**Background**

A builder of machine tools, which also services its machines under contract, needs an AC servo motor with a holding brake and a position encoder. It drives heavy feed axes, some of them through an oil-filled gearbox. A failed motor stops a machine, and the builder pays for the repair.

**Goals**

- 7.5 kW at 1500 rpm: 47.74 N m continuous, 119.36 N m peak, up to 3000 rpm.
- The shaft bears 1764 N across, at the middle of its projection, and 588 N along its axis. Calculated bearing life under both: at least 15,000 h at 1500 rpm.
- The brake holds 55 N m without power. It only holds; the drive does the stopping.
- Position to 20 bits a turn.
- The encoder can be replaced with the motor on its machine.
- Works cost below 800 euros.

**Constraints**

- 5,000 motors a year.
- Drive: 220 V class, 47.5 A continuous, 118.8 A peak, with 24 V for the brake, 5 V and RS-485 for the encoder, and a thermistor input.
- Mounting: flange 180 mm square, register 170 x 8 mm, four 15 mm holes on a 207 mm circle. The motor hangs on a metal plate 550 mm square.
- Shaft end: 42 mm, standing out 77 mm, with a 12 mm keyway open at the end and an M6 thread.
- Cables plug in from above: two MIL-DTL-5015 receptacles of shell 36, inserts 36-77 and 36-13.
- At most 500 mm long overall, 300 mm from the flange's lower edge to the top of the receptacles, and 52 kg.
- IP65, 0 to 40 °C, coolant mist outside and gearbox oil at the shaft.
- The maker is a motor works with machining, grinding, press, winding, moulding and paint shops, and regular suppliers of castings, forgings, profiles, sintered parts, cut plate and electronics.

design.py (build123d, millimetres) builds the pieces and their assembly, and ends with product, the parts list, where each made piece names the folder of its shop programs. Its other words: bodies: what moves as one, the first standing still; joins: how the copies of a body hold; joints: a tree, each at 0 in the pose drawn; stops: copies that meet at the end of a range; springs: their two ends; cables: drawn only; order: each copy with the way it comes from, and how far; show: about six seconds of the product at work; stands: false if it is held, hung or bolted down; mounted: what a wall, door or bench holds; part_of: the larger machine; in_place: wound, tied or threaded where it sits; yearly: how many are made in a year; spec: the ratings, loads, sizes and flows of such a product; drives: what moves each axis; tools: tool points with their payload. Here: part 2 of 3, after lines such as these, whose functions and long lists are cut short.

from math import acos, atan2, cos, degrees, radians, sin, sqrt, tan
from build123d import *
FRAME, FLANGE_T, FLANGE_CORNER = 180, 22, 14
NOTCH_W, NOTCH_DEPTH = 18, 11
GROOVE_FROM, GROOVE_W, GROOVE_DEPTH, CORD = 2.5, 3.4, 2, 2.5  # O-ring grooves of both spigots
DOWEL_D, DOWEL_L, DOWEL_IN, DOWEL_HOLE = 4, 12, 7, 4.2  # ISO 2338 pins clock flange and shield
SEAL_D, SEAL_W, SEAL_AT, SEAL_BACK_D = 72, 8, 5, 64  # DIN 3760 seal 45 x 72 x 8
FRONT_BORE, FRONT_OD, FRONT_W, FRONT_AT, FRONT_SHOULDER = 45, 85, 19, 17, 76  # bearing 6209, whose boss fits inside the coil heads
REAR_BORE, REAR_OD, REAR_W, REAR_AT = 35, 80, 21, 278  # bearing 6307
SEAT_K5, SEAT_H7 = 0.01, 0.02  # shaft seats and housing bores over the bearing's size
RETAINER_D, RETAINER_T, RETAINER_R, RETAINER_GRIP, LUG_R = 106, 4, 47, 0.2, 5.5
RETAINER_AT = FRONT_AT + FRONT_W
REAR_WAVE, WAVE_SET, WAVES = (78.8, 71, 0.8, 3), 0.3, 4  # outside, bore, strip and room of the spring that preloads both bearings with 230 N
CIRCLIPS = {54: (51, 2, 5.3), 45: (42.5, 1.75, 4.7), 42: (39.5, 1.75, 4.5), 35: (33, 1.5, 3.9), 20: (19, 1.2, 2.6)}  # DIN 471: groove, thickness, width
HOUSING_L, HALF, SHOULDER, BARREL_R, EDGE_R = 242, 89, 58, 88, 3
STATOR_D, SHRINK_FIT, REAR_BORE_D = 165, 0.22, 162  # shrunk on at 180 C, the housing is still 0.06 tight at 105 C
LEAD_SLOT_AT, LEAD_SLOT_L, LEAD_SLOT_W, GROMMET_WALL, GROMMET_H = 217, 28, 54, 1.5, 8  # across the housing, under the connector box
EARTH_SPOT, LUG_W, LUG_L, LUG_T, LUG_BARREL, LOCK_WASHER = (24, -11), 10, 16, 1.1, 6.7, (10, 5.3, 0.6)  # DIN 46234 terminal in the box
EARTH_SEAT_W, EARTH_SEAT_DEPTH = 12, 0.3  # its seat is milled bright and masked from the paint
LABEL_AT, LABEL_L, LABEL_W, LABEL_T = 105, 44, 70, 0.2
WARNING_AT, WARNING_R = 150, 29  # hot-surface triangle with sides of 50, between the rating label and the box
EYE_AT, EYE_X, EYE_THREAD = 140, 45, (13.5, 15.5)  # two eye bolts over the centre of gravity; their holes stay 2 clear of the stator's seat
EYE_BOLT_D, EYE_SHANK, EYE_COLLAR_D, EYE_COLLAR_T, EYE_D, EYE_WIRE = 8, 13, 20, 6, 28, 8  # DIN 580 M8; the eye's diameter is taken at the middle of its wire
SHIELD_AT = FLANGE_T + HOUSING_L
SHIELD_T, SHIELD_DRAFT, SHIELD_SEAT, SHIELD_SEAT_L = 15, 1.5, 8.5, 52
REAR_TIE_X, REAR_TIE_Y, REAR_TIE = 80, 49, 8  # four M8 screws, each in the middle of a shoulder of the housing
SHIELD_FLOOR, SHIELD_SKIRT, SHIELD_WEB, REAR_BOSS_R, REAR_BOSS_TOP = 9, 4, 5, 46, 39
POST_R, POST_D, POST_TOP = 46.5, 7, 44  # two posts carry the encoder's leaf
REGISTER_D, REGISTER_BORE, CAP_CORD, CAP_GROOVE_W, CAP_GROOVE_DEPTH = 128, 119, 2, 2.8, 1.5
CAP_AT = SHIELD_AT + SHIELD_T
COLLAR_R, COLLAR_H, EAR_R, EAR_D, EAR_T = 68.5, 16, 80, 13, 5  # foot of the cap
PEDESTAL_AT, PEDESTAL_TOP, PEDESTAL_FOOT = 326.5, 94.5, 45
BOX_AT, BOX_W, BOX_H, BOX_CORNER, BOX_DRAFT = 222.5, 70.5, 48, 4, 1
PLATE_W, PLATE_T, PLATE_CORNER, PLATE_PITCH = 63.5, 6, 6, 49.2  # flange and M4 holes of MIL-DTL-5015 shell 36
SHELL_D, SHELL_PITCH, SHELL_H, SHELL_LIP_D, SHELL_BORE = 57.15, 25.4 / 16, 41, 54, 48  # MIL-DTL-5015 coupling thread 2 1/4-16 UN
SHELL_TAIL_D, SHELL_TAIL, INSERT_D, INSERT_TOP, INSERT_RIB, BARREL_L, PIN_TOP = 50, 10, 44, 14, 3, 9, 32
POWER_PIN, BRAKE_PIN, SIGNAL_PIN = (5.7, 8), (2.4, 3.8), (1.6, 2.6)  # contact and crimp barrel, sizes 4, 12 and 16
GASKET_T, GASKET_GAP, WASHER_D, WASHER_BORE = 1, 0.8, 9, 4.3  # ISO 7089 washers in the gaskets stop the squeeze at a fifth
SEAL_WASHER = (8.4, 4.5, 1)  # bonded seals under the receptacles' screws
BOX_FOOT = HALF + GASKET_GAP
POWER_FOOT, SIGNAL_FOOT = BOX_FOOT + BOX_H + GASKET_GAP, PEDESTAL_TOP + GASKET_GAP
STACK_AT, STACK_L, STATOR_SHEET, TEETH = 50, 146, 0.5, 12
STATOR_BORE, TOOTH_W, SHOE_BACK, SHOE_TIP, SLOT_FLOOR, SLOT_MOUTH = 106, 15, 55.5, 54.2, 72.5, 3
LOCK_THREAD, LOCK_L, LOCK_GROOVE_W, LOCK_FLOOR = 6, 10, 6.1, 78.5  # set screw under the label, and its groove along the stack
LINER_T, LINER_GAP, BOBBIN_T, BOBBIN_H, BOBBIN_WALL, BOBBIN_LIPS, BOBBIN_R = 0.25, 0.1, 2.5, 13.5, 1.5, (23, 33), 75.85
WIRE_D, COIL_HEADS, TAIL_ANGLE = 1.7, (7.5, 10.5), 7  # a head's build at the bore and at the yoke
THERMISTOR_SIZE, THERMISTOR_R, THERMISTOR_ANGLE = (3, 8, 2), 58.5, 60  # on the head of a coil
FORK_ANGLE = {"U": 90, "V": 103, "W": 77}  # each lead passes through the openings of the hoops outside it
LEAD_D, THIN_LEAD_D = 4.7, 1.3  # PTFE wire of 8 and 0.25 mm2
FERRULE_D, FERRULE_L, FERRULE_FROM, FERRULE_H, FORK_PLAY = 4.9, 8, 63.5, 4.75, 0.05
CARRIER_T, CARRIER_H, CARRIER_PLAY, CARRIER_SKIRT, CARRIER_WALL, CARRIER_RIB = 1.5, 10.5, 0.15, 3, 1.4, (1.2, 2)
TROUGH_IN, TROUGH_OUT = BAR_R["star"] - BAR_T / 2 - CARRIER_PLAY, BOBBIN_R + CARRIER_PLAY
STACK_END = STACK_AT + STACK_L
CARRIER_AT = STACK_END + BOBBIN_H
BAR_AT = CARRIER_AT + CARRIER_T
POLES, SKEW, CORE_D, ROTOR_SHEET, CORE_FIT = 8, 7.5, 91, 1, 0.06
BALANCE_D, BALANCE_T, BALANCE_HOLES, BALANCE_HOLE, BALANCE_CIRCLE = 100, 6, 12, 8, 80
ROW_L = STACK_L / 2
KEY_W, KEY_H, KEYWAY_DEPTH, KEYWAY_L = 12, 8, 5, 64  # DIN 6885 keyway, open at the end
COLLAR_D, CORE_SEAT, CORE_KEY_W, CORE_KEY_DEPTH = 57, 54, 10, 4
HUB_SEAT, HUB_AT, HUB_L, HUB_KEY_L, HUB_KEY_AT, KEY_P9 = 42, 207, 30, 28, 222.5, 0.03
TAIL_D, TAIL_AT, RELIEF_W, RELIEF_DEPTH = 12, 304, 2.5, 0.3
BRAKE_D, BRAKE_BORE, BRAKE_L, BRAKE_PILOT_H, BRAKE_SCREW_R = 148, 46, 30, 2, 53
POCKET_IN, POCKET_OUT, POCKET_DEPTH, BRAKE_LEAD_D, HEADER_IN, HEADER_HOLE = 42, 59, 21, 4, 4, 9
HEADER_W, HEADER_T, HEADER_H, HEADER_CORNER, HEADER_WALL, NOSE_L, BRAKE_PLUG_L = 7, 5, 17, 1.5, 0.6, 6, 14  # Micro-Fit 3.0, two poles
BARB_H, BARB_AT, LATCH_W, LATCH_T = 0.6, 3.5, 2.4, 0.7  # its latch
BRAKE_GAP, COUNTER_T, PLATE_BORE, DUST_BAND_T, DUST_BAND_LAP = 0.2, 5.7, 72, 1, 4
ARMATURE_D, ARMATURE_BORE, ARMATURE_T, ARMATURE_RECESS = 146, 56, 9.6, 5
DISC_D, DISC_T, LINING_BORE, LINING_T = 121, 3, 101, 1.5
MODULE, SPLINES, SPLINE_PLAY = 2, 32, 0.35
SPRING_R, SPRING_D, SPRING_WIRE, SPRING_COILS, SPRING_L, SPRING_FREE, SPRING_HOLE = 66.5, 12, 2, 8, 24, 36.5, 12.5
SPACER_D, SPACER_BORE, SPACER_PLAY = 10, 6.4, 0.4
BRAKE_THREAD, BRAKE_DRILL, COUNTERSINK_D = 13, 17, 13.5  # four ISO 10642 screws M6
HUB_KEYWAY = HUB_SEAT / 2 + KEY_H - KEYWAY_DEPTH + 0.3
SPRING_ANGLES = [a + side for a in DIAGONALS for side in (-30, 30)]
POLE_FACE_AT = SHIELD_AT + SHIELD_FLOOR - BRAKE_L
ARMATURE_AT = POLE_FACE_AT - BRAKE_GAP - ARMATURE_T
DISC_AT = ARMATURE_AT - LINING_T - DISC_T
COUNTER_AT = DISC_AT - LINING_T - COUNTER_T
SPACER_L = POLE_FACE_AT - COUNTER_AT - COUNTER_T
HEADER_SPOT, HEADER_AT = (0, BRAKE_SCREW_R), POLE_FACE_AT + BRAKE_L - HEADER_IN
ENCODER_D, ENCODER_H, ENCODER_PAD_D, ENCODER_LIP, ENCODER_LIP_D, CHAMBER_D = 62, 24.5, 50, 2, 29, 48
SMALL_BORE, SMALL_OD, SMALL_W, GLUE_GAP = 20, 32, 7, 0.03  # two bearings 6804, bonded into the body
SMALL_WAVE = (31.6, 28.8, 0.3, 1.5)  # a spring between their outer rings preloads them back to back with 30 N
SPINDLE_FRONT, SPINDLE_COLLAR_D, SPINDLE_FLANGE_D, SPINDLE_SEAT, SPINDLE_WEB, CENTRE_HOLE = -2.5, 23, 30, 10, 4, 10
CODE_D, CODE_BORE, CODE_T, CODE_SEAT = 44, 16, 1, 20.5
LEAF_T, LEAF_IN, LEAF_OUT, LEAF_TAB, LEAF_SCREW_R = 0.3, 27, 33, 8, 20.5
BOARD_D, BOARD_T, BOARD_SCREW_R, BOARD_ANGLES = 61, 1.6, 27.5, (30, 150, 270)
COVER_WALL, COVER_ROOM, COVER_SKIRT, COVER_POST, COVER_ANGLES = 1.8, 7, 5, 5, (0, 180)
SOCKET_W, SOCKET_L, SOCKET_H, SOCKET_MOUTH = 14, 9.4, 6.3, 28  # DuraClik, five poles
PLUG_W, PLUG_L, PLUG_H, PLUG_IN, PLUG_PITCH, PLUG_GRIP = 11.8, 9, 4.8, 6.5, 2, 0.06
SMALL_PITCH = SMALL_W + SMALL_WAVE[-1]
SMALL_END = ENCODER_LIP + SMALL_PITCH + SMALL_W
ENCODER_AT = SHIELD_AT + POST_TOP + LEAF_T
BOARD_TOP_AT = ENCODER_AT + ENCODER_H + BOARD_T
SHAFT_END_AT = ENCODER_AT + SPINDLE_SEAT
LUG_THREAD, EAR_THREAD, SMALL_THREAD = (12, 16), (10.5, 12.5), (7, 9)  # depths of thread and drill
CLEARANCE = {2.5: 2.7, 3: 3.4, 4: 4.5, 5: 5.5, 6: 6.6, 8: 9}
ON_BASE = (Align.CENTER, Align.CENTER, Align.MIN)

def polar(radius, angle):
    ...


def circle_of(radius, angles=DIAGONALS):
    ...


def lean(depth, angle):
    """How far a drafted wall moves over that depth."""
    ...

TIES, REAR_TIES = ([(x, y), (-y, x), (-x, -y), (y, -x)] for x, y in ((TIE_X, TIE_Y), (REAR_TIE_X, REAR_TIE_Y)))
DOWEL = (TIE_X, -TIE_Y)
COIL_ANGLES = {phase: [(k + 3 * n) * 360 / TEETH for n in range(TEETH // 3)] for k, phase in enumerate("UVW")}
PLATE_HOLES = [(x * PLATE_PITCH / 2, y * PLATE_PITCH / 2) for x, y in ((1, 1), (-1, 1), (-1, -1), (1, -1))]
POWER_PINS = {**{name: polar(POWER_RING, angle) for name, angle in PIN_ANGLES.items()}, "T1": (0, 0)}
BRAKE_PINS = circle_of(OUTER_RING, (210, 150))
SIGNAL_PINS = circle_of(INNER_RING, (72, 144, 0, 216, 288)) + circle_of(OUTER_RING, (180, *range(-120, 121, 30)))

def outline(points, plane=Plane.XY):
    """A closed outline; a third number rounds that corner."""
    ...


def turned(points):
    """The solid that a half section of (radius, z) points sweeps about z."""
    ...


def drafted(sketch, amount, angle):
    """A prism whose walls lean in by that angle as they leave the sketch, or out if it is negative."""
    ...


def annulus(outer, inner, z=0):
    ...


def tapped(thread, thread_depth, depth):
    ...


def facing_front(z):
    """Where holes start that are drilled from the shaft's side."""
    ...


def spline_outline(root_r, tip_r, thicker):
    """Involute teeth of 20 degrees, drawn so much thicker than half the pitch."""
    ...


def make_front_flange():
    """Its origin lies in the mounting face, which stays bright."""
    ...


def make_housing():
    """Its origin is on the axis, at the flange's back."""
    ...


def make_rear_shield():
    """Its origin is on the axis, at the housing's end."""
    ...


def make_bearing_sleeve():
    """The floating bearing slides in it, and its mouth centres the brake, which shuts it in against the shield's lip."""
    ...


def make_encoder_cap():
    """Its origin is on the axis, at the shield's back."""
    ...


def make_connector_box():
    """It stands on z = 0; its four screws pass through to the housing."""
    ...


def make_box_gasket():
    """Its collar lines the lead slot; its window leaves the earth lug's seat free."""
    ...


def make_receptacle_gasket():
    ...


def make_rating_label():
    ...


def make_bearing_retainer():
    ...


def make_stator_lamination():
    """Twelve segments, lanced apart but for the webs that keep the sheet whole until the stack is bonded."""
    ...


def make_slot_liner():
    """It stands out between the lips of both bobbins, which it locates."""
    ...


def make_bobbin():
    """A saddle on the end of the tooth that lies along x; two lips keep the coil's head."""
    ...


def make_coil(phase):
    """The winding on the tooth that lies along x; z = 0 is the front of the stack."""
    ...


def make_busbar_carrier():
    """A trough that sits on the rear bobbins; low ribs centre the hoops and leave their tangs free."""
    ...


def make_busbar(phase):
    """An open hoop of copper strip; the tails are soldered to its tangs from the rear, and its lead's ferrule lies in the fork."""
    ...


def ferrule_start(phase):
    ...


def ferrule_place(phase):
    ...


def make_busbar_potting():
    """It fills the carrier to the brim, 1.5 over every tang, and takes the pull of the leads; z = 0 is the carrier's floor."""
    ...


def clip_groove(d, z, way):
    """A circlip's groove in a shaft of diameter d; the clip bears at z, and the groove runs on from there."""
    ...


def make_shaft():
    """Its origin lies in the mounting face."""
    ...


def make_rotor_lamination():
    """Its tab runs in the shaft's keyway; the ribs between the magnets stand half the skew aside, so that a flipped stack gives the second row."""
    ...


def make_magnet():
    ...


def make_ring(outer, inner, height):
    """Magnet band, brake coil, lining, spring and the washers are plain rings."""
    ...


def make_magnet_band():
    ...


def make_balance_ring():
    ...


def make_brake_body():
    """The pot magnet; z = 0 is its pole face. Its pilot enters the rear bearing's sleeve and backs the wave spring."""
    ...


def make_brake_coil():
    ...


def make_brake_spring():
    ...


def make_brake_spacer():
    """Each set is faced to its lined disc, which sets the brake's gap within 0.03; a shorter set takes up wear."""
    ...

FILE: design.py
def make_armature():
    """Four slots guide it on the spacers, which take the braking torque; a recess clears the hub, so that it covers the inner pole."""
    with BuildPart() as armature:
        with BuildSketch():
            add(annulus(ARMATURE_D, ARMATURE_BORE))
            with PolarLocations(SPRING_R + SPACER_D - SPACER_PLAY / 2, 4, 45):
                SlotCenterToCenter(2 * SPACER_D, SPACER_D + SPACER_PLAY, mode=Mode.SUBTRACT)
        extrude(amount=ARMATURE_T)
        Cylinder(PLATE_BORE / 2, ARMATURE_RECESS, align=ON_BASE, mode=Mode.SUBTRACT)
    return armature.part


def make_counterplate():
    with BuildPart() as plate:
        extrude(annulus(BRAKE_D, PLATE_BORE), COUNTER_T)
        with Locations(facing_front(0)), PolarLocations(SPRING_R, 4, 45):
            CounterSinkHole(CLEARANCE[6] / 2, COUNTERSINK_D / 2, counter_sink_angle=90)
    return plate.part


def make_brake_disc():
    pitch_r = MODULE * SPLINES / 2
    with BuildPart() as disc:
        with BuildSketch():
            Circle(DISC_D / 2)
            add(spline_outline(pitch_r - 0.75 * MODULE, pitch_r + 1.15 * MODULE, SPLINE_PLAY), mode=Mode.SUBTRACT)
        extrude(amount=DISC_T)
    return disc.part


def make_brake_lining():
    return make_ring(DISC_D, LINING_BORE, LINING_T)


def make_dust_band():
    """It is stretched over counterplate and body, and keeps the linings' dust in the brake."""
    return make_ring(BRAKE_D + 2 * DUST_BAND_T, BRAKE_D - 0.3, SPACER_L + 2 * DUST_BAND_LAP)


def make_brake_hub():
    pitch_r = MODULE * SPLINES / 2
    with BuildPart() as hub:
        extrude(spline_outline(pitch_r - 1.25 * MODULE, pitch_r + MODULE, 0), HUB_L)
        # The disc slides on over the chamfered ends of the teeth
        add(turned([(pitch_r + MODULE - 1.5, HUB_L), (pitch_r + MODULE + 1, HUB_L - 2.5), (pitch_r + MODULE + 1, HUB_L)]), mode=Mode.SUBTRACT)
        add(turned([(0, 0), (HUB_SEAT / 2 + 0.8, 0), (HUB_SEAT / 2, 0.8), (HUB_SEAT / 2, HUB_L), (0, HUB_L)]), mode=Mode.SUBTRACT)
        with BuildSketch():
            Rectangle(HUB_KEYWAY, KEY_W, align=(Align.MIN, Align.CENTER))
        extrude(amount=HUB_L, mode=Mode.SUBTRACT)
    return hub.part


# Encoder

def make_encoder_body():
    seat_r, seat_end = (SMALL_OD + GLUE_GAP) / 2, SMALL_END
    with BuildPart() as body:
        add(turned([(ENCODER_LIP_D / 2, 0), (ENCODER_PAD_D / 2, 0), (ENCODER_PAD_D / 2, ENCODER_LIP), (ENCODER_D / 2, ENCODER_LIP), (ENCODER_D / 2, ENCODER_H - 0.5),
                    (ENCODER_D / 2 - 0.5, ENCODER_H), (CHAMBER_D / 2, ENCODER_H), (CHAMBER_D / 2, seat_end), (seat_r + 0.5, seat_end), (seat_r, seat_end - 0.5),
                    (seat_r, ENCODER_LIP), (ENCODER_LIP_D / 2, ENCODER_LIP)]))
        with Locations(facing_front(0)), PolarLocations(LEAF_SCREW_R, 2, 90):
            add(tapped(3, *SMALL_THREAD), mode=Mode.SUBTRACT)
        with Locations(*[(*polar(BOARD_SCREW_R, angle), ENCODER_H) for angle in BOARD_ANGLES + COVER_ANGLES]):
            add(tapped(2.5, *SMALL_THREAD), mode=Mode.SUBTRACT)
    return body.part


def make_encoder_hub():
    """It shares the body's origin, and is drawn onto the shaft's tail by a centre screw."""
    r, collar, top, web = (SMALL_BORE + SEAT_K5) / 2, SMALL_END, CODE_SEAT + CODE_T + 0.5, SPINDLE_SEAT + SPINDLE_WEB
    pilot = CODE_BORE / 2 - 0.02
    with BuildPart() as hub:
        add(turned([(TAIL_D / 2 + 0.5, SPINDLE_FRONT), (r - 0.5, SPINDLE_FRONT), (r, SPINDLE_FRONT + 0.5), (r, collar), (SPINDLE_COLLAR_D / 2, collar),
                    (SPINDLE_COLLAR_D / 2, collar + 1), (SPINDLE_FLANGE_D / 2, collar + 1), (SPINDLE_FLANGE_D / 2, CODE_SEAT), (pilot, CODE_SEAT), (pilot, top - 0.3),
                    (pilot - 0.3, top), (CENTRE_HOLE / 2, top), (CENTRE_HOLE / 2, web), (CLEARANCE[5] / 2, web), (CLEARANCE[5] / 2, SPINDLE_SEAT),
                    (TAIL_D / 2, SPINDLE_SEAT), (TAIL_D / 2, SPINDLE_FRONT + 0.5)]))
        extrude(*clip_groove(SMALL_BORE, ENCODER_LIP, -1), mode=Mode.SUBTRACT)
    return hub.part


def make_code_disc():
    with BuildPart() as disc:
        extrude(annulus(CODE_D, CODE_BORE), CODE_T)
        chamfer(disc.edges().filter_by(GeomType.CIRCLE).group_by(SortBy.RADIUS)[0].sort_by(Axis.Z)[0], 0.3)
    return disc.part


def make_encoder_leaf():
    """Stiff against turning, soft along the shaft: two tabs hold the encoder, two the shield."""
    with BuildPart() as leaf:
        with BuildSketch():
            add(annulus(2 * LEAF_OUT, 2 * LEAF_IN))
            middle = (LEAF_IN + LEAF_OUT) / 2 - 1
            with PolarLocations((LEAF_SCREW_R + middle) / 2, 2, 90):
                SlotCenterToCenter(middle - LEAF_SCREW_R - 1, LEAF_TAB - 1)
            with PolarLocations((POST_R + LEAF_OUT) / 2, 2):
                SlotCenterToCenter(POST_R - LEAF_OUT, LEAF_TAB)
            with Locations((0, LEAF_SCREW_R), (0, -LEAF_SCREW_R), (POST_R, 0), (-POST_R, 0)):
                Circle(CLEARANCE[3] / 2, mode=Mode.SUBTRACT)
        extrude(amount=LEAF_T)
    return leaf.part


def make_encoder_board():
    with BuildPart() as board:
        extrude(annulus(BOARD_D, CENTRE_HOLE), BOARD_T)
        with Locations(*[polar(BOARD_SCREW_R, angle) for angle in BOARD_ANGLES + COVER_ANGLES]):
            Hole(CLEARANCE[2.5] / 2)
    return board.part


def cover_window():
    half = SOCKET_W / 2 + 0.5
    return outline([(-half - 0.6, -COVER_SKIRT), (half + 0.6, -COVER_SKIRT), (half, SOCKET_H + 0.3), (-half, SOCKET_H + 0.3)], Plane.XZ)


def make_encoder_cover():
    """Its two posts stand on the board at z = 0; its skirt centres on the body."""
    inner, top = ENCODER_D / 2 + 0.35, COVER_ROOM + COVER_WALL
    with BuildPart() as cover:
        add(turned([(inner, -COVER_SKIRT), (inner + COVER_WALL, -COVER_SKIRT), (inner + COVER_WALL - 0.25, top, 2.5), (CENTRE_HOLE / 2, top), (CENTRE_HOLE / 2, COVER_ROOM),
                    (inner - 0.2, COVER_ROOM, 0.8)]))
        with PolarLocations(BOARD_SCREW_R, len(COVER_ANGLES), COVER_ANGLES[0]):
            Cone(COVER_POST / 2, COVER_POST / 2 + 0.12, COVER_ROOM, align=ON_BASE)
            add(drafted(outline([(0, -0.7), (COVER_POST - 0.5, -0.7), (COVER_POST - 0.5, 0.7), (0, 0.7)]), COVER_ROOM, -0.7))
            Cone(CLEARANCE[2.5] / 2 + 0.1, CLEARANCE[2.5] / 2, top, align=ON_BASE, mode=Mode.SUBTRACT)
        extrude(cover_window(), -ENCODER_D, mode=Mode.SUBTRACT)
    return cover.part


# Bought parts

def make_screw(head, d, length, key):
    """head: its half section from the shank outward and up; key: the socket across flats."""
    top = head[-1][1]
    with BuildPart() as screw:
        add(turned([(0, -length), (0.4 * d, -length), (d / 2, 0.1 * d - length), *head, (0, top)]))
        with BuildSketch(Plane.XY.offset(top)):
            RegularPolygon(key / 2, 6, major_radius=False)
        extrude(amount=-0.55 * (top - head[0][1]), mode=Mode.SUBTRACT)
    return screw.part


def make_cap_screw(d, length):
    across, key = {2.5: (4.5, 2), 3: (5.5, 2.5), 4: (7, 3), 5: (8.5, 4), 6: (10, 5), 8: (13, 6), 10: (16, 8)}[d]
    return make_screw([(d / 2, 0), (across / 2, 0), (across / 2, 0.9 * d), (across / 2 - 0.09 * d, d)], d, length, key)


def make_button_screw(d, length):
    across, height, key = {3: (5.7, 1.65, 2), 4: (7.6, 2.2, 2.5)}[d]
    return make_screw([(d / 2, 0), (across / 2, 0), (across / 2, 0.15 * height), (0.35 * across, 0.8 * height, d / 3), (0.2 * across, height)], d, length, key)


def make_countersunk_screw(d, length):
    return make_screw([(d / 2, -0.62 * d), (1.12 * d, 0)], d, length, 4)


def make_set_screw(d, length):
    return make_screw([(d / 2, -0.7 * length), (d / 2, 0)], d, length, d / 2)


def make_eye_bolt():
    """z = 0 is its collar's seat; the eye stands across the motor, in the plane of the lifting legs."""
    r, collar_r = EYE_BOLT_D / 2, EYE_COLLAR_D / 2
    with BuildPart() as bolt:
        add(turned([(0, -EYE_SHANK), (0.8 * r, -EYE_SHANK), (r, 0.2 * r - EYE_SHANK), (r, 0), (collar_r, 0), (collar_r, EYE_COLLAR_T), (0, EYE_COLLAR_T)]))
        with Locations((0, 0, (EYE_D + EYE_WIRE) / 2)):
            Torus(EYE_D / 2, EYE_WIRE / 2, rotation=(0, -90, 0))
    return bolt.part


def make_warning_label():
    with BuildPart() as label:
        extrude(outline([(*corner, 3) for corner in circle_of(WARNING_R, (0, 120, 240))]), LABEL_T)
    return label.part


def make_dowel():
    with BuildPart() as dowel:
        Cylinder(DOWEL_D / 2, DOWEL_L, align=ON_BASE)
        chamfer(dowel.edges().filter_by(GeomType.CIRCLE), 0.4)
    return dowel.part


def make_key():
    with BuildPart() as key:
        with BuildSketch():
            SlotOverall(HUB_KEY_L, KEY_W)
        extrude(amount=KEY_H)
    return key.part


def raceway(bore, outside, width, play):
    """The room that the balls sweep."""
    with BuildPart() as way:
        with Locations((0, 0, width / 2)):
            Torus((bore + outside) / 4, 0.15 * (outside - bore) + play)
    return way.part


def make_inner_ring(bore, outside, width):
    land, edge = (bore + 0.32 * (outside - bore)) / 2, width / 16
    with BuildPart() as ring:
        add(turned([(bore / 2, 0, edge), (land, 0), (land, width), (bore / 2, width, edge)]))
        add(raceway(bore, outside, width, 0.03), mode=Mode.SUBTRACT)
    return ring.part


def make_outer_ring(bore, outside, width):
    """With its balls and both seals."""
    inner, land, edge = (bore + 0.32 * (outside - bore)) / 2 + 0.05, (outside - 0.25 * (outside - bore)) / 2, width / 16
    with BuildPart() as ring:
        add(turned([(inner, 0.3), (land, 0.3), (land, 0), (outside / 2, 0, edge), (outside / 2, width, edge), (land, width), (land, width - 0.3), (inner, width - 0.3)]))
        add(raceway(bore, outside, width, 0))
    return ring.part


def make_circlip(d):
    groove, thickness, width = CIRCLIPS[d]
    with BuildPart() as clip:
        with BuildSketch():
            with Locations((0, -width / 5)):
                Circle(groove / 2 + 0.8 * width)
            lugs = [polar(groove / 2 + 0.75 * width, 90 + side * degrees(2.4 * width / groove)) for side in (-1, 1)]
            with Locations(*lugs):
                Circle(0.7 * width)
                Circle(0.25 * width, mode=Mode.SUBTRACT)
            Circle(groove / 2, mode=Mode.SUBTRACT)
            Rectangle(width, d, align=(Align.CENTER, Align.MIN), mode=Mode.SUBTRACT)
        extrude(amount=thickness)
    return clip.part


def make_wave_spring(outside, bore, strip, room):
    """Drawn a little higher than its room, as it presses."""
    rise, steps = room + WAVE_SET - strip, 8 * WAVES
    with BuildPart() as spring:
        for start in (0, 180):
            rims = [Edge.make_spline([Vector(*polar(r, start + 180 * k / steps), rise * sin(radians(90 * WAVES * k / steps)) ** 2) for k in range(steps + 1)])
                    for r in (bore / 2, outside / 2)]
            add(Solid.extrude(Face.make_surface_from_curves(*rims), (0, 0, strip)))
    return spring.part


def make_oil_seal():
    """z = 0 is its back, which lies on the flange's shoulder: the sprung lip faces the gearbox's oil. Both lips are drawn a little inside the track."""
    r, outer = FRONT_BORE / 2, SEAL_D / 2 + 0.1
    with BuildPart() as seal:
        add(turned([(r - 0.1, 0), (r + 3, 0), (r + 3.5, 0.5), (outer - 4, 0.5), (outer - 3.5, 0), (outer, 0, 0.5), (outer, SEAL_W - 1), (outer - 0.5, SEAL_W), (outer - 2.2, SEAL_W),
                    (outer - 2.2, 2.4, 0.5), (r + 2.6, 2.4, 0.5), (r + 2.2, 4.4), (r + 4, 4.6, 0.8), (r + 4, 7, 0.8), (r + 1.2, 7), (r - 0.3, 5.8), (r + 1, 3), (r + 1, 1.4)]))
    return seal.part


def make_o_ring(bore, cord):
    with BuildPart() as ring:
        Torus((bore + cord) / 2, cord / 2)
    return ring.part


def insert_rib():
    """It runs round the insert; its two flats keep the insert from turning."""
    with BuildPart() as rib:
        with BuildSketch():
            add(annulus(INSERT_D + INSERT_RIB, INSERT_D - 1))
            Rectangle(INSERT_D + 1, 2 * INSERT_D, mode=Mode.INTERSECT)
        extrude(amount=INSERT_RIB)
    return rib.part


def make_receptacle_shell():
    """Square-flanged box receptacle; z = 0 is the underside of its flange."""
    r, last = SHELL_D / 2, SHELL_H - 5
    crests = [last - k * SHELL_PITCH for k in range(int((last - PLATE_T - 2) / SHELL_PITCH), 0, -1)]
    thread = [p for z in crests for p in ((r, z), (r - 0.8, z + 0.65), (r, z + 1.3))]
    with BuildPart() as shell:
        with BuildSketch():
            RectangleRounded(PLATE_W, PLATE_W, PLATE_CORNER)
            with Locations(*PLATE_HOLES):
                Circle(CLEARANCE[4] / 2, mode=Mode.SUBTRACT)
        extrude(amount=PLATE_T)
        fillet(shell.faces().sort_by(Axis.Z)[-1].outer_wire().edges(), 1)
        add(turned([(0, -SHELL_TAIL), (SHELL_TAIL_D / 2, -SHELL_TAIL), (SHELL_TAIL_D / 2, 1), (r, 1), *thread, (r, last), (SHELL_LIP_D / 2, last + 1.5),
                    (SHELL_LIP_D / 2, SHELL_H, 1), (0, SHELL_H)]))
        add(turned([(0, -SHELL_TAIL), (INSERT_D / 2, -SHELL_TAIL), (INSERT_D / 2, INSERT_TOP), (SHELL_BORE / 2, INSERT_TOP), (SHELL_BORE / 2, SHELL_H), (0, SHELL_H)]),
            mode=Mode.SUBTRACT)
        # The groove that keeps the insert, and the key that polarises the plug
        add(insert_rib(), mode=Mode.SUBTRACT)
        with Locations((-SHELL_BORE / 2, 0, INSERT_TOP)):
            Box(3.5, 3, last - INSERT_TOP, align=ON_BASE)
    return shell.part


def make_insert(*groups):
    """The insulator of a receptacle; each group is a contact's sizes and its places."""
    with BuildPart() as insert:
        with BuildSketch(Plane.XY.offset(-SHELL_TAIL)):
            Circle(INSERT_D / 2)
            for (contact, _), places in groups:
                with Locations(*places):
                    Circle(contact / 2, mode=Mode.SUBTRACT)
        extrude(amount=SHELL_TAIL + INSERT_TOP)
        add(insert_rib())
        for (_, barrel), places in groups:
            with Locations(*[(x, y, -SHELL_TAIL) for x, y in places]):
                Cylinder(barrel / 2, BARREL_L, align=ON_BASE, mode=Mode.SUBTRACT)
    return insert.part


def make_contact(contact, barrel):
    """It is crimped on its lead and clicks into the insert from the rear."""
    shoulder = BARREL_L - SHELL_TAIL
    with BuildPart() as pin:
        add(turned([(0, -SHELL_TAIL), (barrel / 2, -SHELL_TAIL), (barrel / 2, shoulder), (contact / 2, shoulder), (contact / 2, INSERT_TOP),
                    (barrel / 2, INSERT_TOP), (contact / 2, INSERT_TOP + 1), (contact / 2, PIN_TOP, 0.45 * contact), (0, PIN_TOP)]))
    return pin.part


def make_ferrule():
    """As crimped, with the strands in it."""
    with BuildPart() as ferrule:
        Cylinder(FERRULE_D / 2, FERRULE_L, align=ON_BASE)
    return ferrule.part


def make_thermistor():
    with BuildPart() as thermistor:
        Box(*THERMISTOR_SIZE, align=ON_BASE)
        fillet(thermistor.edges().filter_by(Axis.Y).group_by(Axis.Z)[-1], 0.8)
    return thermistor.part


def make_earth_lug():
    """A flat ring terminal whose barrel points toward +y."""
    with BuildPart() as lug:
        with BuildSketch():
            Circle(LUG_W / 2)
            Rectangle(0.8 * LUG_BARREL, 0.6 * LUG_L, align=(Align.CENTER, Align.MIN))
            Circle(LOCK_WASHER[1] / 2, mode=Mode.SUBTRACT)
        extrude(amount=LUG_T)
        with Locations((0, 0.75 * LUG_L, LUG_BARREL / 2)):
            Cylinder(LUG_BARREL / 2, LUG_L / 2, rotation=(90, 0, 0))
    return lug.part


def brake_plug_nose(grow=0):
    """One bevelled corner keys it."""
    x, y = HEADER_W / 2 - HEADER_WALL + grow, HEADER_T / 2 - HEADER_WALL + grow
    return outline([(-x, -y, 1), (x, -y, 1), (x, y - 1.5), (x - 1.5, y), (-x, y, 1)])


def barb(foot, way):
    """A ramp of the latch that stands on y = foot; its square side lies at z = 0."""
    with BuildPart() as ramp:
        extrude(outline([(foot, 0), (foot - way * BARB_H, 0), (foot, way * 3 * BARB_H)], Plane.YZ), LATCH_W / 2, both=True)
    return ramp.part


def make_brake_socket():
    """It stands on z = 0, in the back of the brake body."""
    with BuildPart() as socket:
        with BuildSketch():
            RectangleRounded(HEADER_W, HEADER_T, HEADER_CORNER)
        extrude(amount=HEADER_H)
        extrude(Pos(0, 0, HEADER_H) * brake_plug_nose(0.03), -NOSE_L - 0.2, mode=Mode.SUBTRACT)
        with Locations((0, 0, HEADER_H - BARB_AT)):
            add(barb(-HEADER_T / 2, 1))
    return socket.part


def make_brake_plug():
    """z = 0 is the socket's mouth; its arm hooks behind the socket's barb."""
    arm, root, tip = -HEADER_T / 2 - BARB_H - 0.05, BRAKE_PLUG_L - NOSE_L, -BARB_AT - 3 * BARB_H
    with BuildPart() as plug:
        with BuildSketch():
            RectangleRounded(HEADER_W, HEADER_T, HEADER_CORNER)
        extrude(amount=root)
        extrude(brake_plug_nose(), -NOSE_L)
        extrude(outline([(arm, tip), (arm, root - 2), (0, root - 2), (0, root), (arm - LATCH_T, root), (arm - LATCH_T, tip)], Plane.YZ), LATCH_W / 2, both=True)
        with Locations((0, 0, -BARB_AT)):
            add(barb(arm, -1))
    return plug.part


def make_encoder_socket():
    """It stands on the board, with its mouth at y = 0, open toward +y; a slot in its roof keys the plug."""
    with BuildPart() as socket:
        Box(SOCKET_W, SOCKET_L, SOCKET_H, align=(Align.CENTER, Align.MAX, Align.MIN))
        with Locations((0, 0, SOCKET_H / 2)):
            Box(PLUG_W, 2 * PLUG_IN, PLUG_H, mode=Mode.SUBTRACT)
        with Locations((0, 0, SOCKET_H)):
            Box(4, 2 * PLUG_IN, SOCKET_H / 2, mode=Mode.SUBTRACT)
    return socket.part


def make_encoder_plug():
    with BuildPart() as plug:
        with Locations((0, PLUG_L / 2 - PLUG_IN, SOCKET_H / 2)):
            Box(PLUG_W + PLUG_GRIP, PLUG_L, PLUG_H)
            Box(3.8, PLUG_L, SOCKET_H / 2, align=ON_BASE)
    return plug.part


# Places

MOTOR = Plane(origin=(0, 0, FRAME / 2), x_dir=(0, 1, 0), z_dir=(1, 0, 0)).location
STATOR_SHEETS, ROW_SHEETS = round(STACK_L / STATOR_SHEET), round(ROW_L / ROTOR_SHEET)
TOOTH_ANGLES = [angle for angles in COIL_ANGLES.values() for angle in angles]
LUG_FOOT = HALF - EARTH_SEAT_DEPTH
HEAD_SLOPE = degrees(atan2(COIL_HEADS[1] - COIL_HEADS[0], SLOT_FLOOR - SHOE_BACK - 2 * LINER_T))

THERMISTOR_AT = STACK_END + BOBBIN_T + COIL_HEADS[0] + lean(THERMISTOR_R - SHOE_BACK - LINER_T, HEAD_SLOPE)
GASKET_SEATS = [(BOX_AT, HALF), (BOX_AT, BOX_FOOT + BOX_H), (PEDESTAL_AT, PEDESTAL_TOP)]
PLATE_TOPS = [(BOX_AT, POWER_FOOT + PLATE_T), (PEDESTAL_AT, SIGNAL_FOOT + PLATE_T)]
MAGNET_PLACES = [(STACK_AT + row * ROW_L, k * 360 / POLES + (0.5 - row) * SKEW) for row in (0, 1) for k in range(POLES)]
FRONT_RING, REAR_RING, CAP_RING = ((d - 2 * depth, cord) for d, depth, cord in
                                   ((STATOR_D, GROOVE_DEPTH, CORD), (REAR_BORE_D, GROOVE_DEPTH, CORD), (REGISTER_D, CAP_GROOVE_DEPTH, CAP_CORD)))


def on_axis(at, angle=0, spot=(0, 0), flipped=False):
    """A piece that lies along the shaft; flipped, its z points to the shaft's end."""
    return MOTOR * Pos(*spot, at) * Rot(0, 0, angle) * Rot(0, 180 * flipped, 0)


def on_tooth(at, angle, flipped):
    """A piece on the stator's tooth at that angle; flipped, it is turned end for end about the tooth."""
    return on_axis(at, angle) * Rot(180 * flipped, 0, 0)


def on_top(at, height, spot=(0, 0)):
    """An upright piece at that height over the axis."""
    return Location((at + spot[0], spot[1], FRAME / 2 + height))


if __name__ == "__main__":
    stator_lamination, rotor_lamination, slot_liner, bobbin = make_stator_lamination(), make_rotor_lamination(), make_slot_liner(), make_bobbin()
    coil = {phase: make_coil(phase) for phase in "UVW"}
    magnet, balance_ring, lining, spring, spacer = make_magnet(), make_balance_ring(), make_brake_lining(), make_brake_spring(), make_brake_spacer()
    shell, receptacle_gasket, dowel = make_receptacle_shell(), make_receptacle_gasket(), make_dowel()
    power_pin, brake_pin, signal_pin = make_contact(*POWER_PIN), make_contact(*BRAKE_PIN), make_contact(*SIGNAL_PIN)
    small_inner, small_outer = make_inner_ring(SMALL_BORE, SMALL_OD, SMALL_W), make_outer_ring(SMALL_BORE, SMALL_OD, SMALL_W)
    ferrule, squeeze = make_ferrule(), (GASKET_T - GASKET_GAP) / 2
    stop_washer, seal_washer = make_ring(WASHER_D, WASHER_BORE, GASKET_GAP), make_ring(*SEAL_WASHER)
    assembly = Compound(children=[
        on_axis(FLANGE_T) * make_housing(),  # Housing-1
        on_axis(0) * make_front_flange(),  # Front flange-1
        on_axis(SHIELD_AT) * make_rear_shield(),  # Rear shield-1
        on_axis(SHIELD_AT + SHIELD_FLOOR) * make_bearing_sleeve(),  # Bearing sleeve-1
        on_axis(CAP_AT) * make_encoder_cap(),  # Encoder cap-1
        on_top(BOX_AT, BOX_FOOT) * make_connector_box(),  # Connector box-1
        on_top(LABEL_AT, HALF) * make_rating_label(),  # Rating label-1
        on_top(WARNING_AT, HALF) * make_warning_label(),  # Warning label-1
        *[on_top(EYE_AT, HALF, (0, x)) * make_eye_bolt() for x in (-EYE_X, EYE_X)],  # Eye bolt
        *[on_axis(NOTCH_DEPTH, 0, spot, True) * make_cap_screw(10, 30) for spot in TIES],  # Flange screw
        *[on_axis(SHIELD_AT + SHIELD_SEAT, 0, spot) * make_cap_screw(REAR_TIE, 25) for spot in REAR_TIES],  # Shield screw
        *[on_axis(CAP_AT + EAR_T, 0, spot) * make_cap_screw(5, 14) for spot in circle_of(EAR_R)],  # Cap screw
        on_axis(FLANGE_T + DOWEL_IN, 0, DOWEL, True) * dowel,  # Dowel-1
        on_axis(SHIELD_AT - DOWEL_IN, 0, DOWEL) * dowel,  # Dowel-2
        on_axis(FLANGE_T + GROOVE_FROM + GROOVE_W / 2) * make_o_ring(*FRONT_RING),  # Flange O-ring-1
        on_axis(SHIELD_AT - GROOVE_FROM - GROOVE_W / 2) * make_o_ring(*REAR_RING),  # Shield O-ring-1
        on_axis(CAP_AT + GROOVE_FROM + CAP_GROOVE_W / 2) * make_o_ring(*CAP_RING),  # Cap O-ring-1
        on_axis(SEAL_AT + SEAL_W, flipped=True) * make_oil_seal(),  # Oil seal-1

        *[on_axis(STACK_AT + k * STATOR_SHEET) * stator_lamination for k in range(STATOR_SHEETS)],  # Stator lamination
        on_top(LABEL_AT, LOCK_FLOOR + LOCK_L) * make_set_screw(LOCK_THREAD, LOCK_L),  # Stator set screw-1
        *[on_tooth(at, angle, flipped) * slot_liner for at, flipped in ((STACK_AT - BOBBIN_T, False), (STACK_END + BOBBIN_T, True)) for angle in TOOTH_ANGLES],  # Slot liner
        *[on_tooth(at, angle, flipped) * bobbin for at, flipped in ((STACK_AT, True), (STACK_END, False)) for angle in TOOTH_ANGLES],  # Bobbin
        *[on_axis(STACK_AT, angle) * coil["U"] for angle in COIL_ANGLES["U"]],  # Coil U
        *[on_axis(STACK_AT, angle) * coil["V"] for angle in COIL_ANGLES["V"]],  # Coil V
        *[on_axis(STACK_AT, angle) * coil["W"] for angle in COIL_ANGLES["W"]],  # Coil W
        on_axis(THERMISTOR_AT, THERMISTOR_ANGLE) * Pos(THERMISTOR_R, 0) * Rot(0, -HEAD_SLOPE, 0) * make_thermistor(),  # Thermistor-1
        on_axis(CARRIER_AT) * make_busbar_carrier(),  # Busbar carrier-1
        on_axis(BAR_AT) * make_busbar("U"),  # Busbar U-1
        on_axis(BAR_AT) * make_busbar("V"),  # Busbar V-1
        on_axis(BAR_AT) * make_busbar("W"),  # Busbar W-1
        on_axis(BAR_AT) * make_busbar("star"),  # Star busbar-1
        *[on_axis(BAR_AT) * ferrule_place(phase) * ferrule for phase in "UVW"],  # Lead ferrule
        on_axis(BAR_AT) * make_busbar_potting(),  # Busbar potting-1

        on_axis(0) * make_shaft(),  # Shaft-1
        *[on_axis(STACK_AT + (k + (k >= ROW_SHEETS)) * ROTOR_SHEET, flipped=k >= ROW_SHEETS) * rotor_lamination for k in range(2 * ROW_SHEETS)],  # Rotor lamination
        *[on_axis(at, angle) * magnet for at, angle in MAGNET_PLACES],  # Magnet
        on_axis(STACK_AT) * make_magnet_band(),  # Magnet band-1
        *[on_axis(at) * balance_ring for at in (STACK_AT - BALANCE_T, STACK_END)],  # Balance ring
        on_axis(STACK_END + BALANCE_T, 180) * make_circlip(CORE_SEAT),  # Core circlip-1
        on_axis(FRONT_AT) * make_inner_ring(FRONT_BORE, FRONT_OD, FRONT_W),  # Front bearing inner ring-1
        on_axis(FRONT_AT) * make_outer_ring(FRONT_BORE, FRONT_OD, FRONT_W),  # Front bearing outer ring-1
        on_axis(FRONT_AT, flipped=True) * make_circlip(FRONT_BORE),  # Front circlip-1
        on_axis(RETAINER_AT) * make_bearing_retainer(),  # Bearing retainer-1
        *[on_axis(RETAINER_AT + RETAINER_T, 0, spot) * make_button_screw(4, 12) for spot in circle_of(RETAINER_R)],  # Retainer screw
        on_axis(REAR_AT) * make_inner_ring(REAR_BORE, REAR_OD, REAR_W),  # Rear bearing inner ring-1
        on_axis(REAR_AT) * make_outer_ring(REAR_BORE, REAR_OD, REAR_W),  # Rear bearing outer ring-1
        on_axis(REAR_AT + REAR_W) * make_circlip(REAR_BORE),  # Rear circlip-1
        on_axis(REAR_AT - REAR_WAVE[-1] - WAVE_SET / 2) * make_wave_spring(*REAR_WAVE),  # Wave spring-1

        on_top(HUB_KEY_AT, HUB_SEAT / 2 - KEYWAY_DEPTH) * make_key(),  # Hub key-1
        on_axis(HUB_AT, 90) * make_brake_hub(),  # Brake hub-1
        on_axis(HUB_AT + HUB_L, 180) * make_circlip(HUB_SEAT),  # Hub circlip-1
        on_axis(POLE_FACE_AT) * make_brake_body(),  # Brake body-1
        on_axis(POLE_FACE_AT + 1) * make_brake_coil(),  # Brake coil-1
        on_axis(HEADER_AT, 0, HEADER_SPOT) * make_brake_socket(),  # Brake socket-1
        on_axis(HEADER_AT + HEADER_H, 0, HEADER_SPOT) * make_brake_plug(),  # Brake plug-1
        *[on_axis(POLE_FACE_AT - BRAKE_GAP, 0, spot) * spring for spot in circle_of(SPRING_R, SPRING_ANGLES)],  # Brake spring
        on_axis(ARMATURE_AT) * make_armature(),  # Armature-1
        on_axis(DISC_AT) * make_brake_disc(),  # Brake disc-1
        *[on_axis(at) * lining for at in (DISC_AT - LINING_T, DISC_AT + DISC_T)],  # Brake lining
        *[on_axis(POLE_FACE_AT, 0, spot, True) * spacer for spot in circle_of(SPRING_R)],  # Brake spacer
        on_axis(COUNTER_AT) * make_counterplate(),  # Counterplate-1
        *[on_axis(COUNTER_AT, 0, spot, True) * make_countersunk_screw(6, 30) for spot in circle_of(SPRING_R)],  # Counterplate screw
        on_axis(POLE_FACE_AT - SPACER_L - DUST_BAND_LAP) * make_dust_band(),  # Dust band-1
        *[on_axis(CAP_AT, 0, spot) * make_cap_screw(6, 14) for spot in circle_of(BRAKE_SCREW_R)],  # Brake screw

        on_axis(ENCODER_AT) * make_encoder_body(),  # Encoder body-1
        *[on_axis(ENCODER_AT + ENCODER_LIP + k * SMALL_PITCH) * small_inner for k in (0, 1)],  # Encoder bearing inner ring
        *[on_axis(ENCODER_AT + ENCODER_LIP + k * SMALL_PITCH) * small_outer for k in (0, 1)],  # Encoder bearing outer ring
        on_axis(ENCODER_AT + ENCODER_LIP + SMALL_W - WAVE_SET / 2) * make_wave_spring(*SMALL_WAVE),  # Encoder wave spring-1
        on_axis(ENCODER_AT) * make_encoder_hub(),  # Encoder hub-1
        on_axis(ENCODER_AT + ENCODER_LIP, flipped=True) * make_circlip(SMALL_BORE),  # Encoder circlip-1
        on_axis(ENCODER_AT + CODE_SEAT) * make_code_disc(),  # Code disc-1
        on_axis(SHAFT_END_AT + SPINDLE_WEB) * make_cap_screw(5, 14),  # Centre screw-1
        on_axis(ENCODER_AT + ENCODER_H) * make_encoder_board(),  # Encoder board-1
        *[on_axis(BOARD_TOP_AT, 0, spot) * make_cap_screw(2.5, 6) for spot in circle_of(BOARD_SCREW_R, BOARD_ANGLES)],  # Board screw
        on_axis(BOARD_TOP_AT, 0, (0, SOCKET_MOUTH)) * make_encoder_socket(),  # Encoder socket-1
        on_axis(BOARD_TOP_AT, 0, (0, SOCKET_MOUTH)) * make_encoder_plug(),  # Encoder plug-1
        on_axis(BOARD_TOP_AT) * make_encoder_cover(),  # Encoder cover-1
        *[on_axis(BOARD_TOP_AT + COVER_ROOM + COVER_WALL, 0, spot) * make_cap_screw(2.5, 16) for spot in circle_of(BOARD_SCREW_R, COVER_ANGLES)],  # Cover screw
        on_axis(ENCODER_AT - LEAF_T) * make_encoder_leaf(),  # Encoder leaf-1
        *[on_axis(ENCODER_AT - LEAF_T, 0, spot, True) * make_button_screw(3, 6) for spot in circle_of(LEAF_SCREW_R, (90, 270))],  # Leaf screw
        *[on_axis(ENCODER_AT, 0, spot) * make_button_screw(3, 6) for spot in circle_of(POST_R, (0, 180))],  # Leaf screw

        on_top(BOX_AT, LUG_FOOT, EARTH_SPOT) * make_earth_lug(),  # Earth lug-1
        on_top(BOX_AT, LUG_FOOT + LUG_T, EARTH_SPOT) * make_ring(*LOCK_WASHER),  # Lock washer-1
        on_top(BOX_AT, LUG_FOOT + LUG_T + LOCK_WASHER[-1], EARTH_SPOT) * make_cap_screw(5, 10),  # Earth screw-1
        *[on_top(*seat, spot) * stop_washer for seat in GASKET_SEATS for spot in PLATE_HOLES],  # Stop washer
        *[on_top(*seat, spot) * seal_washer for seat in PLATE_TOPS for spot in PLATE_HOLES],  # Seal washer
        on_top(BOX_AT, HALF - squeeze) * make_box_gasket(),  # Box gasket-1
        on_top(BOX_AT, BOX_FOOT + BOX_H - squeeze) * receptacle_gasket,  # Receptacle gasket-1
        on_top(PEDESTAL_AT, PEDESTAL_TOP - squeeze) * receptacle_gasket,  # Receptacle gasket-2
        on_top(BOX_AT, POWER_FOOT) * shell,  # Power receptacle-1
        on_top(BOX_AT, POWER_FOOT) * make_insert((POWER_PIN, POWER_PINS.values())),  # Power insert-1
        *[on_top(BOX_AT, POWER_FOOT, spot) * power_pin for spot in POWER_PINS.values()],  # Power pin
        *[on_top(BOX_AT, POWER_FOOT + PLATE_T + SEAL_WASHER[-1], spot) * make_cap_screw(4, 65) for spot in PLATE_HOLES],  # Box screw
        on_top(PEDESTAL_AT, SIGNAL_FOOT) * shell,  # Encoder receptacle-1
        on_top(PEDESTAL_AT, SIGNAL_FOOT) * make_insert((SIGNAL_PIN, SIGNAL_PINS), (BRAKE_PIN, BRAKE_PINS)),  # Encoder insert-1
        *[on_top(PEDESTAL_AT, SIGNAL_FOOT, spot) * signal_pin for spot in SIGNAL_PINS],  # Signal pin
        *[on_top(PEDESTAL_AT, SIGNAL_FOOT, spot) * brake_pin for spot in BRAKE_PINS],  # Brake pin
        *[on_top(PEDESTAL_AT, SIGNAL_FOOT + PLATE_T + SEAL_WASHER[-1], spot) * make_cap_screw(4, 35) for spot in PLATE_HOLES],  # Receptacle screw
    ])


# The product

def copies(name, count, first=1):
    return [f"{name}-{k}" for k in range(first, first + count)]


def made(folder, material, finish, **more):
    return {"folder": folder, "material": material, "finish": finish, **more}


def bought(name, material, finish, grams, **more):
    return {"bought": name, "material": material, "finish": finish, "grams": grams, **more}


def put(names, way, travel):
    return {"put": [names] if isinstance(names, str) else names, "from": way, "travel": travel}


def point(at, x=0, y=0):
    """A place in the product, from its distance behind the mounting face and its spot in the cross section."""
    return [at, x, FRAME / 2 + y]


def lead(d, colour, *steps):
    """Each step is a place and the way that the wire runs there."""
    return {"d": d, "finish": f"{colour} rubber", "through": [["frame", place, way] for place, way in steps]}


def contact(at, foot, spot):
    return point(at + spot[0], spot[1], foot - SHELL_TAIL), UP


def outward(at, radius, angle):
    """A lead's step away from the axis."""
    return point(at, *polar(radius, angle)), [0, *polar(1, angle)]


def slack(pin):
    """A lead's turn through the box and up to its pin: the receptacle lifts 25 mm, for its contacts to be put in or released."""
    steps = [(point(BOX_AT + along, across, HALF + height), [*polar(cos(radians(climb)), heading), sin(radians(climb))]) for along, across, height, heading, climb in SLACK[pin]]
    return [*steps, contact(BOX_AT, POWER_FOOT, POWER_PINS[pin])]


def phase_lead(phase, colour):
    """It is fed through the slot once the stator is shrunk in; its crimped ferrule is then soldered and potted."""
    at, angle = BAR_AT + FERRULE_H, FORK_ANGLE[phase]
    return lead(LEAD_D, colour, outward(at, ferrule_start(phase) + FERRULE_L, angle), outward(at, TROUGH_OUT + CARRIER_WALL, angle), *slack(phase))


def earth_lead():
    return lead(LEAD_D, "green", (point(BOX_AT + EARTH_SPOT[0], EARTH_SPOT[1] + LUG_L, LUG_FOOT + LUG_BARREL / 2), [0, 1, 0]), *slack("PE"))


def thermistor_lead(side, pin):
    """It leaves between two coil heads, ahead of the carrier."""
    start = Vector(THERMISTOR_R + side * 0.8, THERMISTOR_SIZE[1] / 2).rotate(Axis.Z, THERMISTOR_ANGLE)
    at, gap = CARRIER_AT - CARRIER_SKIRT - 2.2 - side * 0.8, THERMISTOR_ANGLE + 180 / TEETH
    return lead(THIN_LEAD_D, "orange", (point(THERMISTOR_AT + THERMISTOR_SIZE[2] / 2, start.X, start.Y), [0, *polar(1, THERMISTOR_ANGLE + 90)]),
                outward(at + 2.2 + side * 0.4, THERMISTOR_R + 8, gap - side / 2), outward(at, TROUGH_OUT - 2, gap), (point(at + 4, 17, HALF - GROMMET_H), [0.6, -0.6, 1]), *slack(pin))


def coil_lead(side, colour):
    """It is potted in the brake body, from the coil to its crimped contact in the socket."""
    return lead(THIN_LEAD_D, colour, *[(point(at, side * PLUG_PITCH / 2, HEADER_SPOT[1]), REAR) for at in (POLE_FACE_AT + POCKET_DEPTH, HEADER_AT)])


def brake_lead(side, colour, spot):
    """A loop over the encoder lets it be unplugged with the cap drawn off."""
    turn, low = PEDESTAL_AT + 2 * LOOP_R, HEADER_SPOT[1] - 3
    loop = [(PEDESTAL_AT, low, REAR), (turn, low, REAR), (turn + LOOP_R, low + LOOP_R, UP), (turn, low + 2 * LOOP_R, FRONT), (PEDESTAL_AT, low + 2 * LOOP_R, FRONT)]
    return lead(THIN_LEAD_D, colour, (point(HEADER_AT + HEADER_H + BRAKE_PLUG_L - NOSE_L, side * 1.5, HEADER_SPOT[1]), REAR),
                *[(point(at, side * 10, y), way) for at, y, way in loop], contact(PEDESTAL_AT, SIGNAL_FOOT, spot))


def signal_lead(k, colour):
    """The socket's poles count from +x: 5 V, ground, data A, data B, shield. A loop behind the encoder lets it be unplugged with the cap drawn off."""
    at, x, top, r = BOARD_TOP_AT + SOCKET_H / 2, (2 - k) * PLUG_PITCH, ENCODER_D / 2 + COVER_WALL + 2, LOOP_R - 1.5
    loop = [(0, top, UP), (r, top + r, REAR), (2 * r, top, DOWN), (2 * r, -top / 3, DOWN), (3 * r, -top / 3 - r, REAR), (4 * r, -top / 3, UP), (4 * r, top, UP)]
    return lead(THIN_LEAD_D, colour, (point(at, x, SOCKET_MOUTH + PLUG_L - PLUG_IN), UP), *[(point(at + z, x, y), way) for z, y, way in loop],
                contact(PEDESTAL_AT, SIGNAL_FOOT, SIGNAL_PINS[k]))


def with_washers(gasket, travel, first):
    """A gasket is laid on its seat; then its four stop washers are pushed into its holes."""
    return [put(gasket, UP, travel), put(copies("Stop washer", 4, first), UP, 5)]


FRONT, REAR, UP, DOWN = [-1, 0, 0], [1, 0, 0], [0, 0, 1], [0, 0, -1]
LOOP_R = 7
# The leads' ways in the box, in bends of three diameters: place along, across and over the housing, heading and climb
SLACK = {"U": [(-10, -8, 3, -108, 30), (-5, -22, 12, -34, 23), (11, -22, 17, 32, 10), (18, -7, 25, 104, 34)],
         "V": [(3, -17, 2, 18, 25), (15, -2, 5, 83, -9), (11, 14, 10, 130, 42), (6, 16, 26, -93, 68)],
         "W": [(-4, 22, 0, 76, 61), (-10, 25, 16, -156, 48), (-19, 13, 23, -108, -2), (-15, -5, 24, -51, 22)],
         "PE": [(17, 23, 9, 117, 30), (8, 29, 17, 178, 44), (-6, 24, 23, -143, -2), (-13, 11, 24, -99, 19)],
         "T1": [(-21, 11, 11, 102, 72), (-13, 27, 20, 12, -13), (1, 13, 26, -73, 55)], "T2": [(-18, 18, 7, 112, 41), (-14, 29, 19, -1, 27), (5, 27, 27, -69, 19)]}
BLACK, OLIVE = "#161618 paint", "#3b3d22 paint"
POWER_UNIT = "box receptacle MIL-DTL-5015 shell 36, insert 36-77, crimped pins 80 A, 500 V, IP67"
SIGNAL_UNIT = "box receptacle MIL-DTL-5015 shell 36, insert 36-13, crimped pins, IP67"
MOTOR_GRADE = "clearance C3, polyurea grease 150 C"
FRONT_BEARING, REAR_BEARING = (f"ball bearing {size}, FKM lips, {MOTOR_GRADE}" for size in ("6209-2RS 45 x 85 x 19", "6307-2RS 35 x 80 x 21"))
SMALL_BEARING = f"ball bearing 6804-2Z 20 x 32 x 7, {MOTOR_GRADE}"
WINDING = "enamelled copper wire 1.7 mm, class H, 41 turns wound in layers on the loose segment"
STATOR_STACK, ROTOR_STACK = copies("Stator lamination", STATOR_SHEETS), copies("Rotor lamination", 2 * ROW_SHEETS)
COILS = {phase: copies(f"Coil {phase}", TEETH // 3) for phase in "UVW"}
MAGNETS, LINERS, SPRINGS = copies("Magnet", 2 * POLES), copies("Slot liner", 2 * TEETH), copies("Brake spring", len(SPRING_ANGLES))
FRONT_BOBBINS, REAR_BOBBINS = copies("Bobbin", TEETH), copies("Bobbin", TEETH, TEETH + 1)

product = {
    "name": "AC servo motor 7.5 kW with holding brake",
    "yearly": 5000,
    "part_of": "machine tool",
    "stands": False,
    "mounted": ["Front flange-1"],
    "pieces": {
        "Housing": made("housing", "aluminium 6063-T6", BLACK),
        # The flange's mounting face and seats are bare and oiled
        "Front flange": made("front_flange", "cast iron", BLACK),
        "Rear shield": made("rear_shield", "aluminium A380", BLACK),
        "Bearing sleeve": made("bearing_sleeve", "steel C45", "steel"),
        "Encoder cap": made("encoder_cap", "aluminium A380", BLACK),
        "Connector box": made("connector_box", "aluminium A380", BLACK),
        "Rating label": made("rating_label", "PET", "#a4a8ae plastic"),
        "Box gasket": made("box_gasket", "rubber FKM", "black rubber"),
        "Receptacle gasket": made("receptacle_gasket", "rubber NBR", "black rubber"),
        "Bearing retainer": made("bearing_retainer", "mild steel S235", "zinc steel"),
        # The stator's strip is sold fully annealed, with an insulating varnish that also bonds the stack
        "Stator lamination": made("stator_lamination", "electrical steel M400-50A", "steel"),
        "Rotor lamination": made("rotor_lamination", "steel DC01", "steel"),
        "Slot liner": made("slot_liner", "PPSU", "#e8e0c8 plastic", flexible=True),
        "Bobbin": made("bobbin", "PPS-GF40", "black plastic"),
        "Busbar carrier": made("busbar_carrier", "PPS-GF40", "#d8d2bc plastic"),
        **{f"Busbar {phase}": made(f"busbar_{phase.lower()}", "copper", "copper") for phase in "UVW"},
        "Star busbar": made("star_busbar", "copper", "copper"),
        "Shaft": made("shaft", "steel C45", "steel"),
        "Balance ring": made("balance_ring", "stainless steel 304", "stainless steel"),
        "Brake body": made("brake_body", "mild steel S235", "zinc steel"),
        "Armature": made("armature", "mild steel S235", "steel"),
        "Counterplate": made("counterplate", "mild steel S235", "steel"),
        "Brake disc": made("brake_disc", "steel DC01", "steel"),
        # The lining is a phenolic friction compound for holding brakes, with a static friction of 0.35 to 0.5 up to 150 C
        "Brake lining": made("brake_lining", "bakelite", "#5a4a3c plastic"),
        "Brake hub": made("brake_hub", "steel C45", "blackened steel"),
        "Brake spacer": made("brake_spacer", "free-cutting steel 11SMnPb30", "steel"),
        "Brake spring": made("brake_spring", "spring steel", "steel"),
        "Encoder body": made("encoder_body", "aluminium 6061-T6", "aluminium"),
        "Encoder hub": made("encoder_hub", "stainless steel 303", "stainless steel"),
        "Encoder leaf": made("encoder_leaf", "stainless spring steel 301", "stainless steel"),
        "Encoder board": made("encoder_board", "FR4", "green plastic"),
        "Encoder cover": made("encoder_cover", "PBT-GF30 V0", "black plastic"),

        **{f"Coil {phase}": bought(WINDING, "copper", "copper", 300) for phase in "UVW"},
        "Thermistor": bought("PTC thermistor DIN 44081, 145 C, double-insulated", "epoxy resin", "orange plastic", 0.2),
        "Lead ferrule": bought("crimp ferrule for 8 mm2, tinned copper", "copper", "tin", 1.2),
        "Busbar potting": bought("epoxy potting resin, class F, V0", "epoxy resin", "black plastic", 95),
        "Magnet": bought("NdFeB N45UH arc magnet 35 x 6 x 73, nickel plated", "NdFeB", "nickel", 98),
        # The band is flexible only until its resin cures
        "Magnet band": bought("aramid cord 0.5 mm, wound on and soaked in epoxy", "aramid cord", "#c9b04a plastic", 32, flexible=True),
        "Brake coil": bought("brake coil 24 V 19.9 W, 1035 turns of 0.5 mm enamelled wire, class F, potted", "copper", "copper", 630),
        "Dust band": bought("dust band for a 148 mm brake, silicone 24 x 1", "silicone", "black rubber", 14),
        "Code disc": bought("glass code disc 44 x 16 x 1, 2048 lines, index, and commutation tracks U, V, W of four periods", "glass", "chrome", 3),
        "Front bearing inner ring": bought(FRONT_BEARING, "bearing steel 100Cr6", "steel", 130),
        "Front bearing outer ring": bought(FRONT_BEARING, "bearing steel 100Cr6", "steel", 290),
        "Rear bearing inner ring": bought(REAR_BEARING, "bearing steel 100Cr6", "steel", 140),
        "Rear bearing outer ring": bought(REAR_BEARING, "bearing steel 100Cr6", "steel", 320),
        "Encoder bearing inner ring": bought(SMALL_BEARING, "bearing steel 100Cr6", "steel", 6),
        "Encoder bearing outer ring": bought(SMALL_BEARING, "bearing steel 100Cr6", "steel", 12),
        "Wave spring": bought("wave spring washer 79 x 71 x 0.8, four waves, free height 5", "spring steel", "blackened steel", 6, flexible=True),
        "Encoder wave spring": bought("wave spring washer 31.6 x 28.8 x 0.3, four waves, free height 2.4", "spring steel", "blackened steel", 0.3, flexible=True),
        **{f"{place} circlip": bought(f"circlip DIN 471 {d} x {CIRCLIPS[d][1]}", "spring steel", "blackened steel", grams, flexible=True)
           for place, d, grams in (("Front", FRONT_BORE, 7.5), ("Core", CORE_SEAT, 11), ("Hub", HUB_SEAT, 6.5), ("Rear", REAR_BORE, 4), ("Encoder", SMALL_BORE, 1.3))},
        "Hub key": bought("parallel key DIN 6885 A 12 x 8 x 28", "steel C45", "steel", 19),
        "Oil seal": bought("radial shaft seal DIN 3760 AS 45 x 72 x 8 FKM", "rubber FKM", "#2a2a2a rubber", 30),
        **{f"{place} O-ring": {"bought": f"ORING {bore:g}x{cord:g}", "material": "rubber FKM"} for place, (bore, cord) in (("Flange", FRONT_RING), ("Shield", REAR_RING), ("Cap", CAP_RING))},
        "Power receptacle": bought(POWER_UNIT, "aluminium", OLIVE, 125),
        "Power insert": bought(POWER_UNIT, "PBT-GF30 V0", "black plastic", 50),
        "Power pin": bought(POWER_UNIT, "brass", "silver", 11),
        "Encoder receptacle": bought(SIGNAL_UNIT, "aluminium", OLIVE, 125),
        "Encoder insert": bought(SIGNAL_UNIT, "PBT-GF30 V0", "black plastic", 52),
        "Signal pin": bought(SIGNAL_UNIT, "brass", "gold", 0.9),
        "Brake pin": bought(SIGNAL_UNIT, "brass", "silver", 2),
        "Earth lug": bought("ring terminal DIN 46234 5-10", "copper", "tin", 2.3),
        "Lock washer": bought("serrated lock washer DIN 6798 A 5.3", "spring steel", "zinc steel", 0.3),
        "Stop washer": {"bought": "ISO7089 M4"},
        "Seal washer": bought("bonded seal 4.5 x 8.4 x 1, steel ring with NBR lip", "stainless steel 304", "blackened steel", 0.4),

        "Brake socket": bought("Micro-Fit 3.0 wire-to-wire socket, 2 gold crimp contacts, 5 A, 125 C", "PA6", "black plastic", 0.7),
        "Brake plug": bought("Micro-Fit 3.0 latching plug, 2 gold crimp contacts, 5 A, 125 C", "PA6", "black plastic", 0.6),
        "Encoder socket": bought("DuraClik wire-to-board header 502352-0500, 125 C", "PA6", "white plastic", 0.7),
        "Encoder plug": bought("DuraClik wire-to-board locking housing 560123-0500, 125 C", "PA6", "white plastic", 0.5),
        # All screws but the earth screw are set with thread-locking compound, which also seals the stator's set screw; the M10 take 20 N m and the M8 15
        "Flange screw": {"bought": "ISO4762 M10x30", "finish": "blackened steel"},
        "Shield screw": {"bought": "ISO4762 M8x25", "finish": "blackened steel"},
        "Cap screw": {"bought": "ISO4762 M5x14", "finish": "blackened steel"},
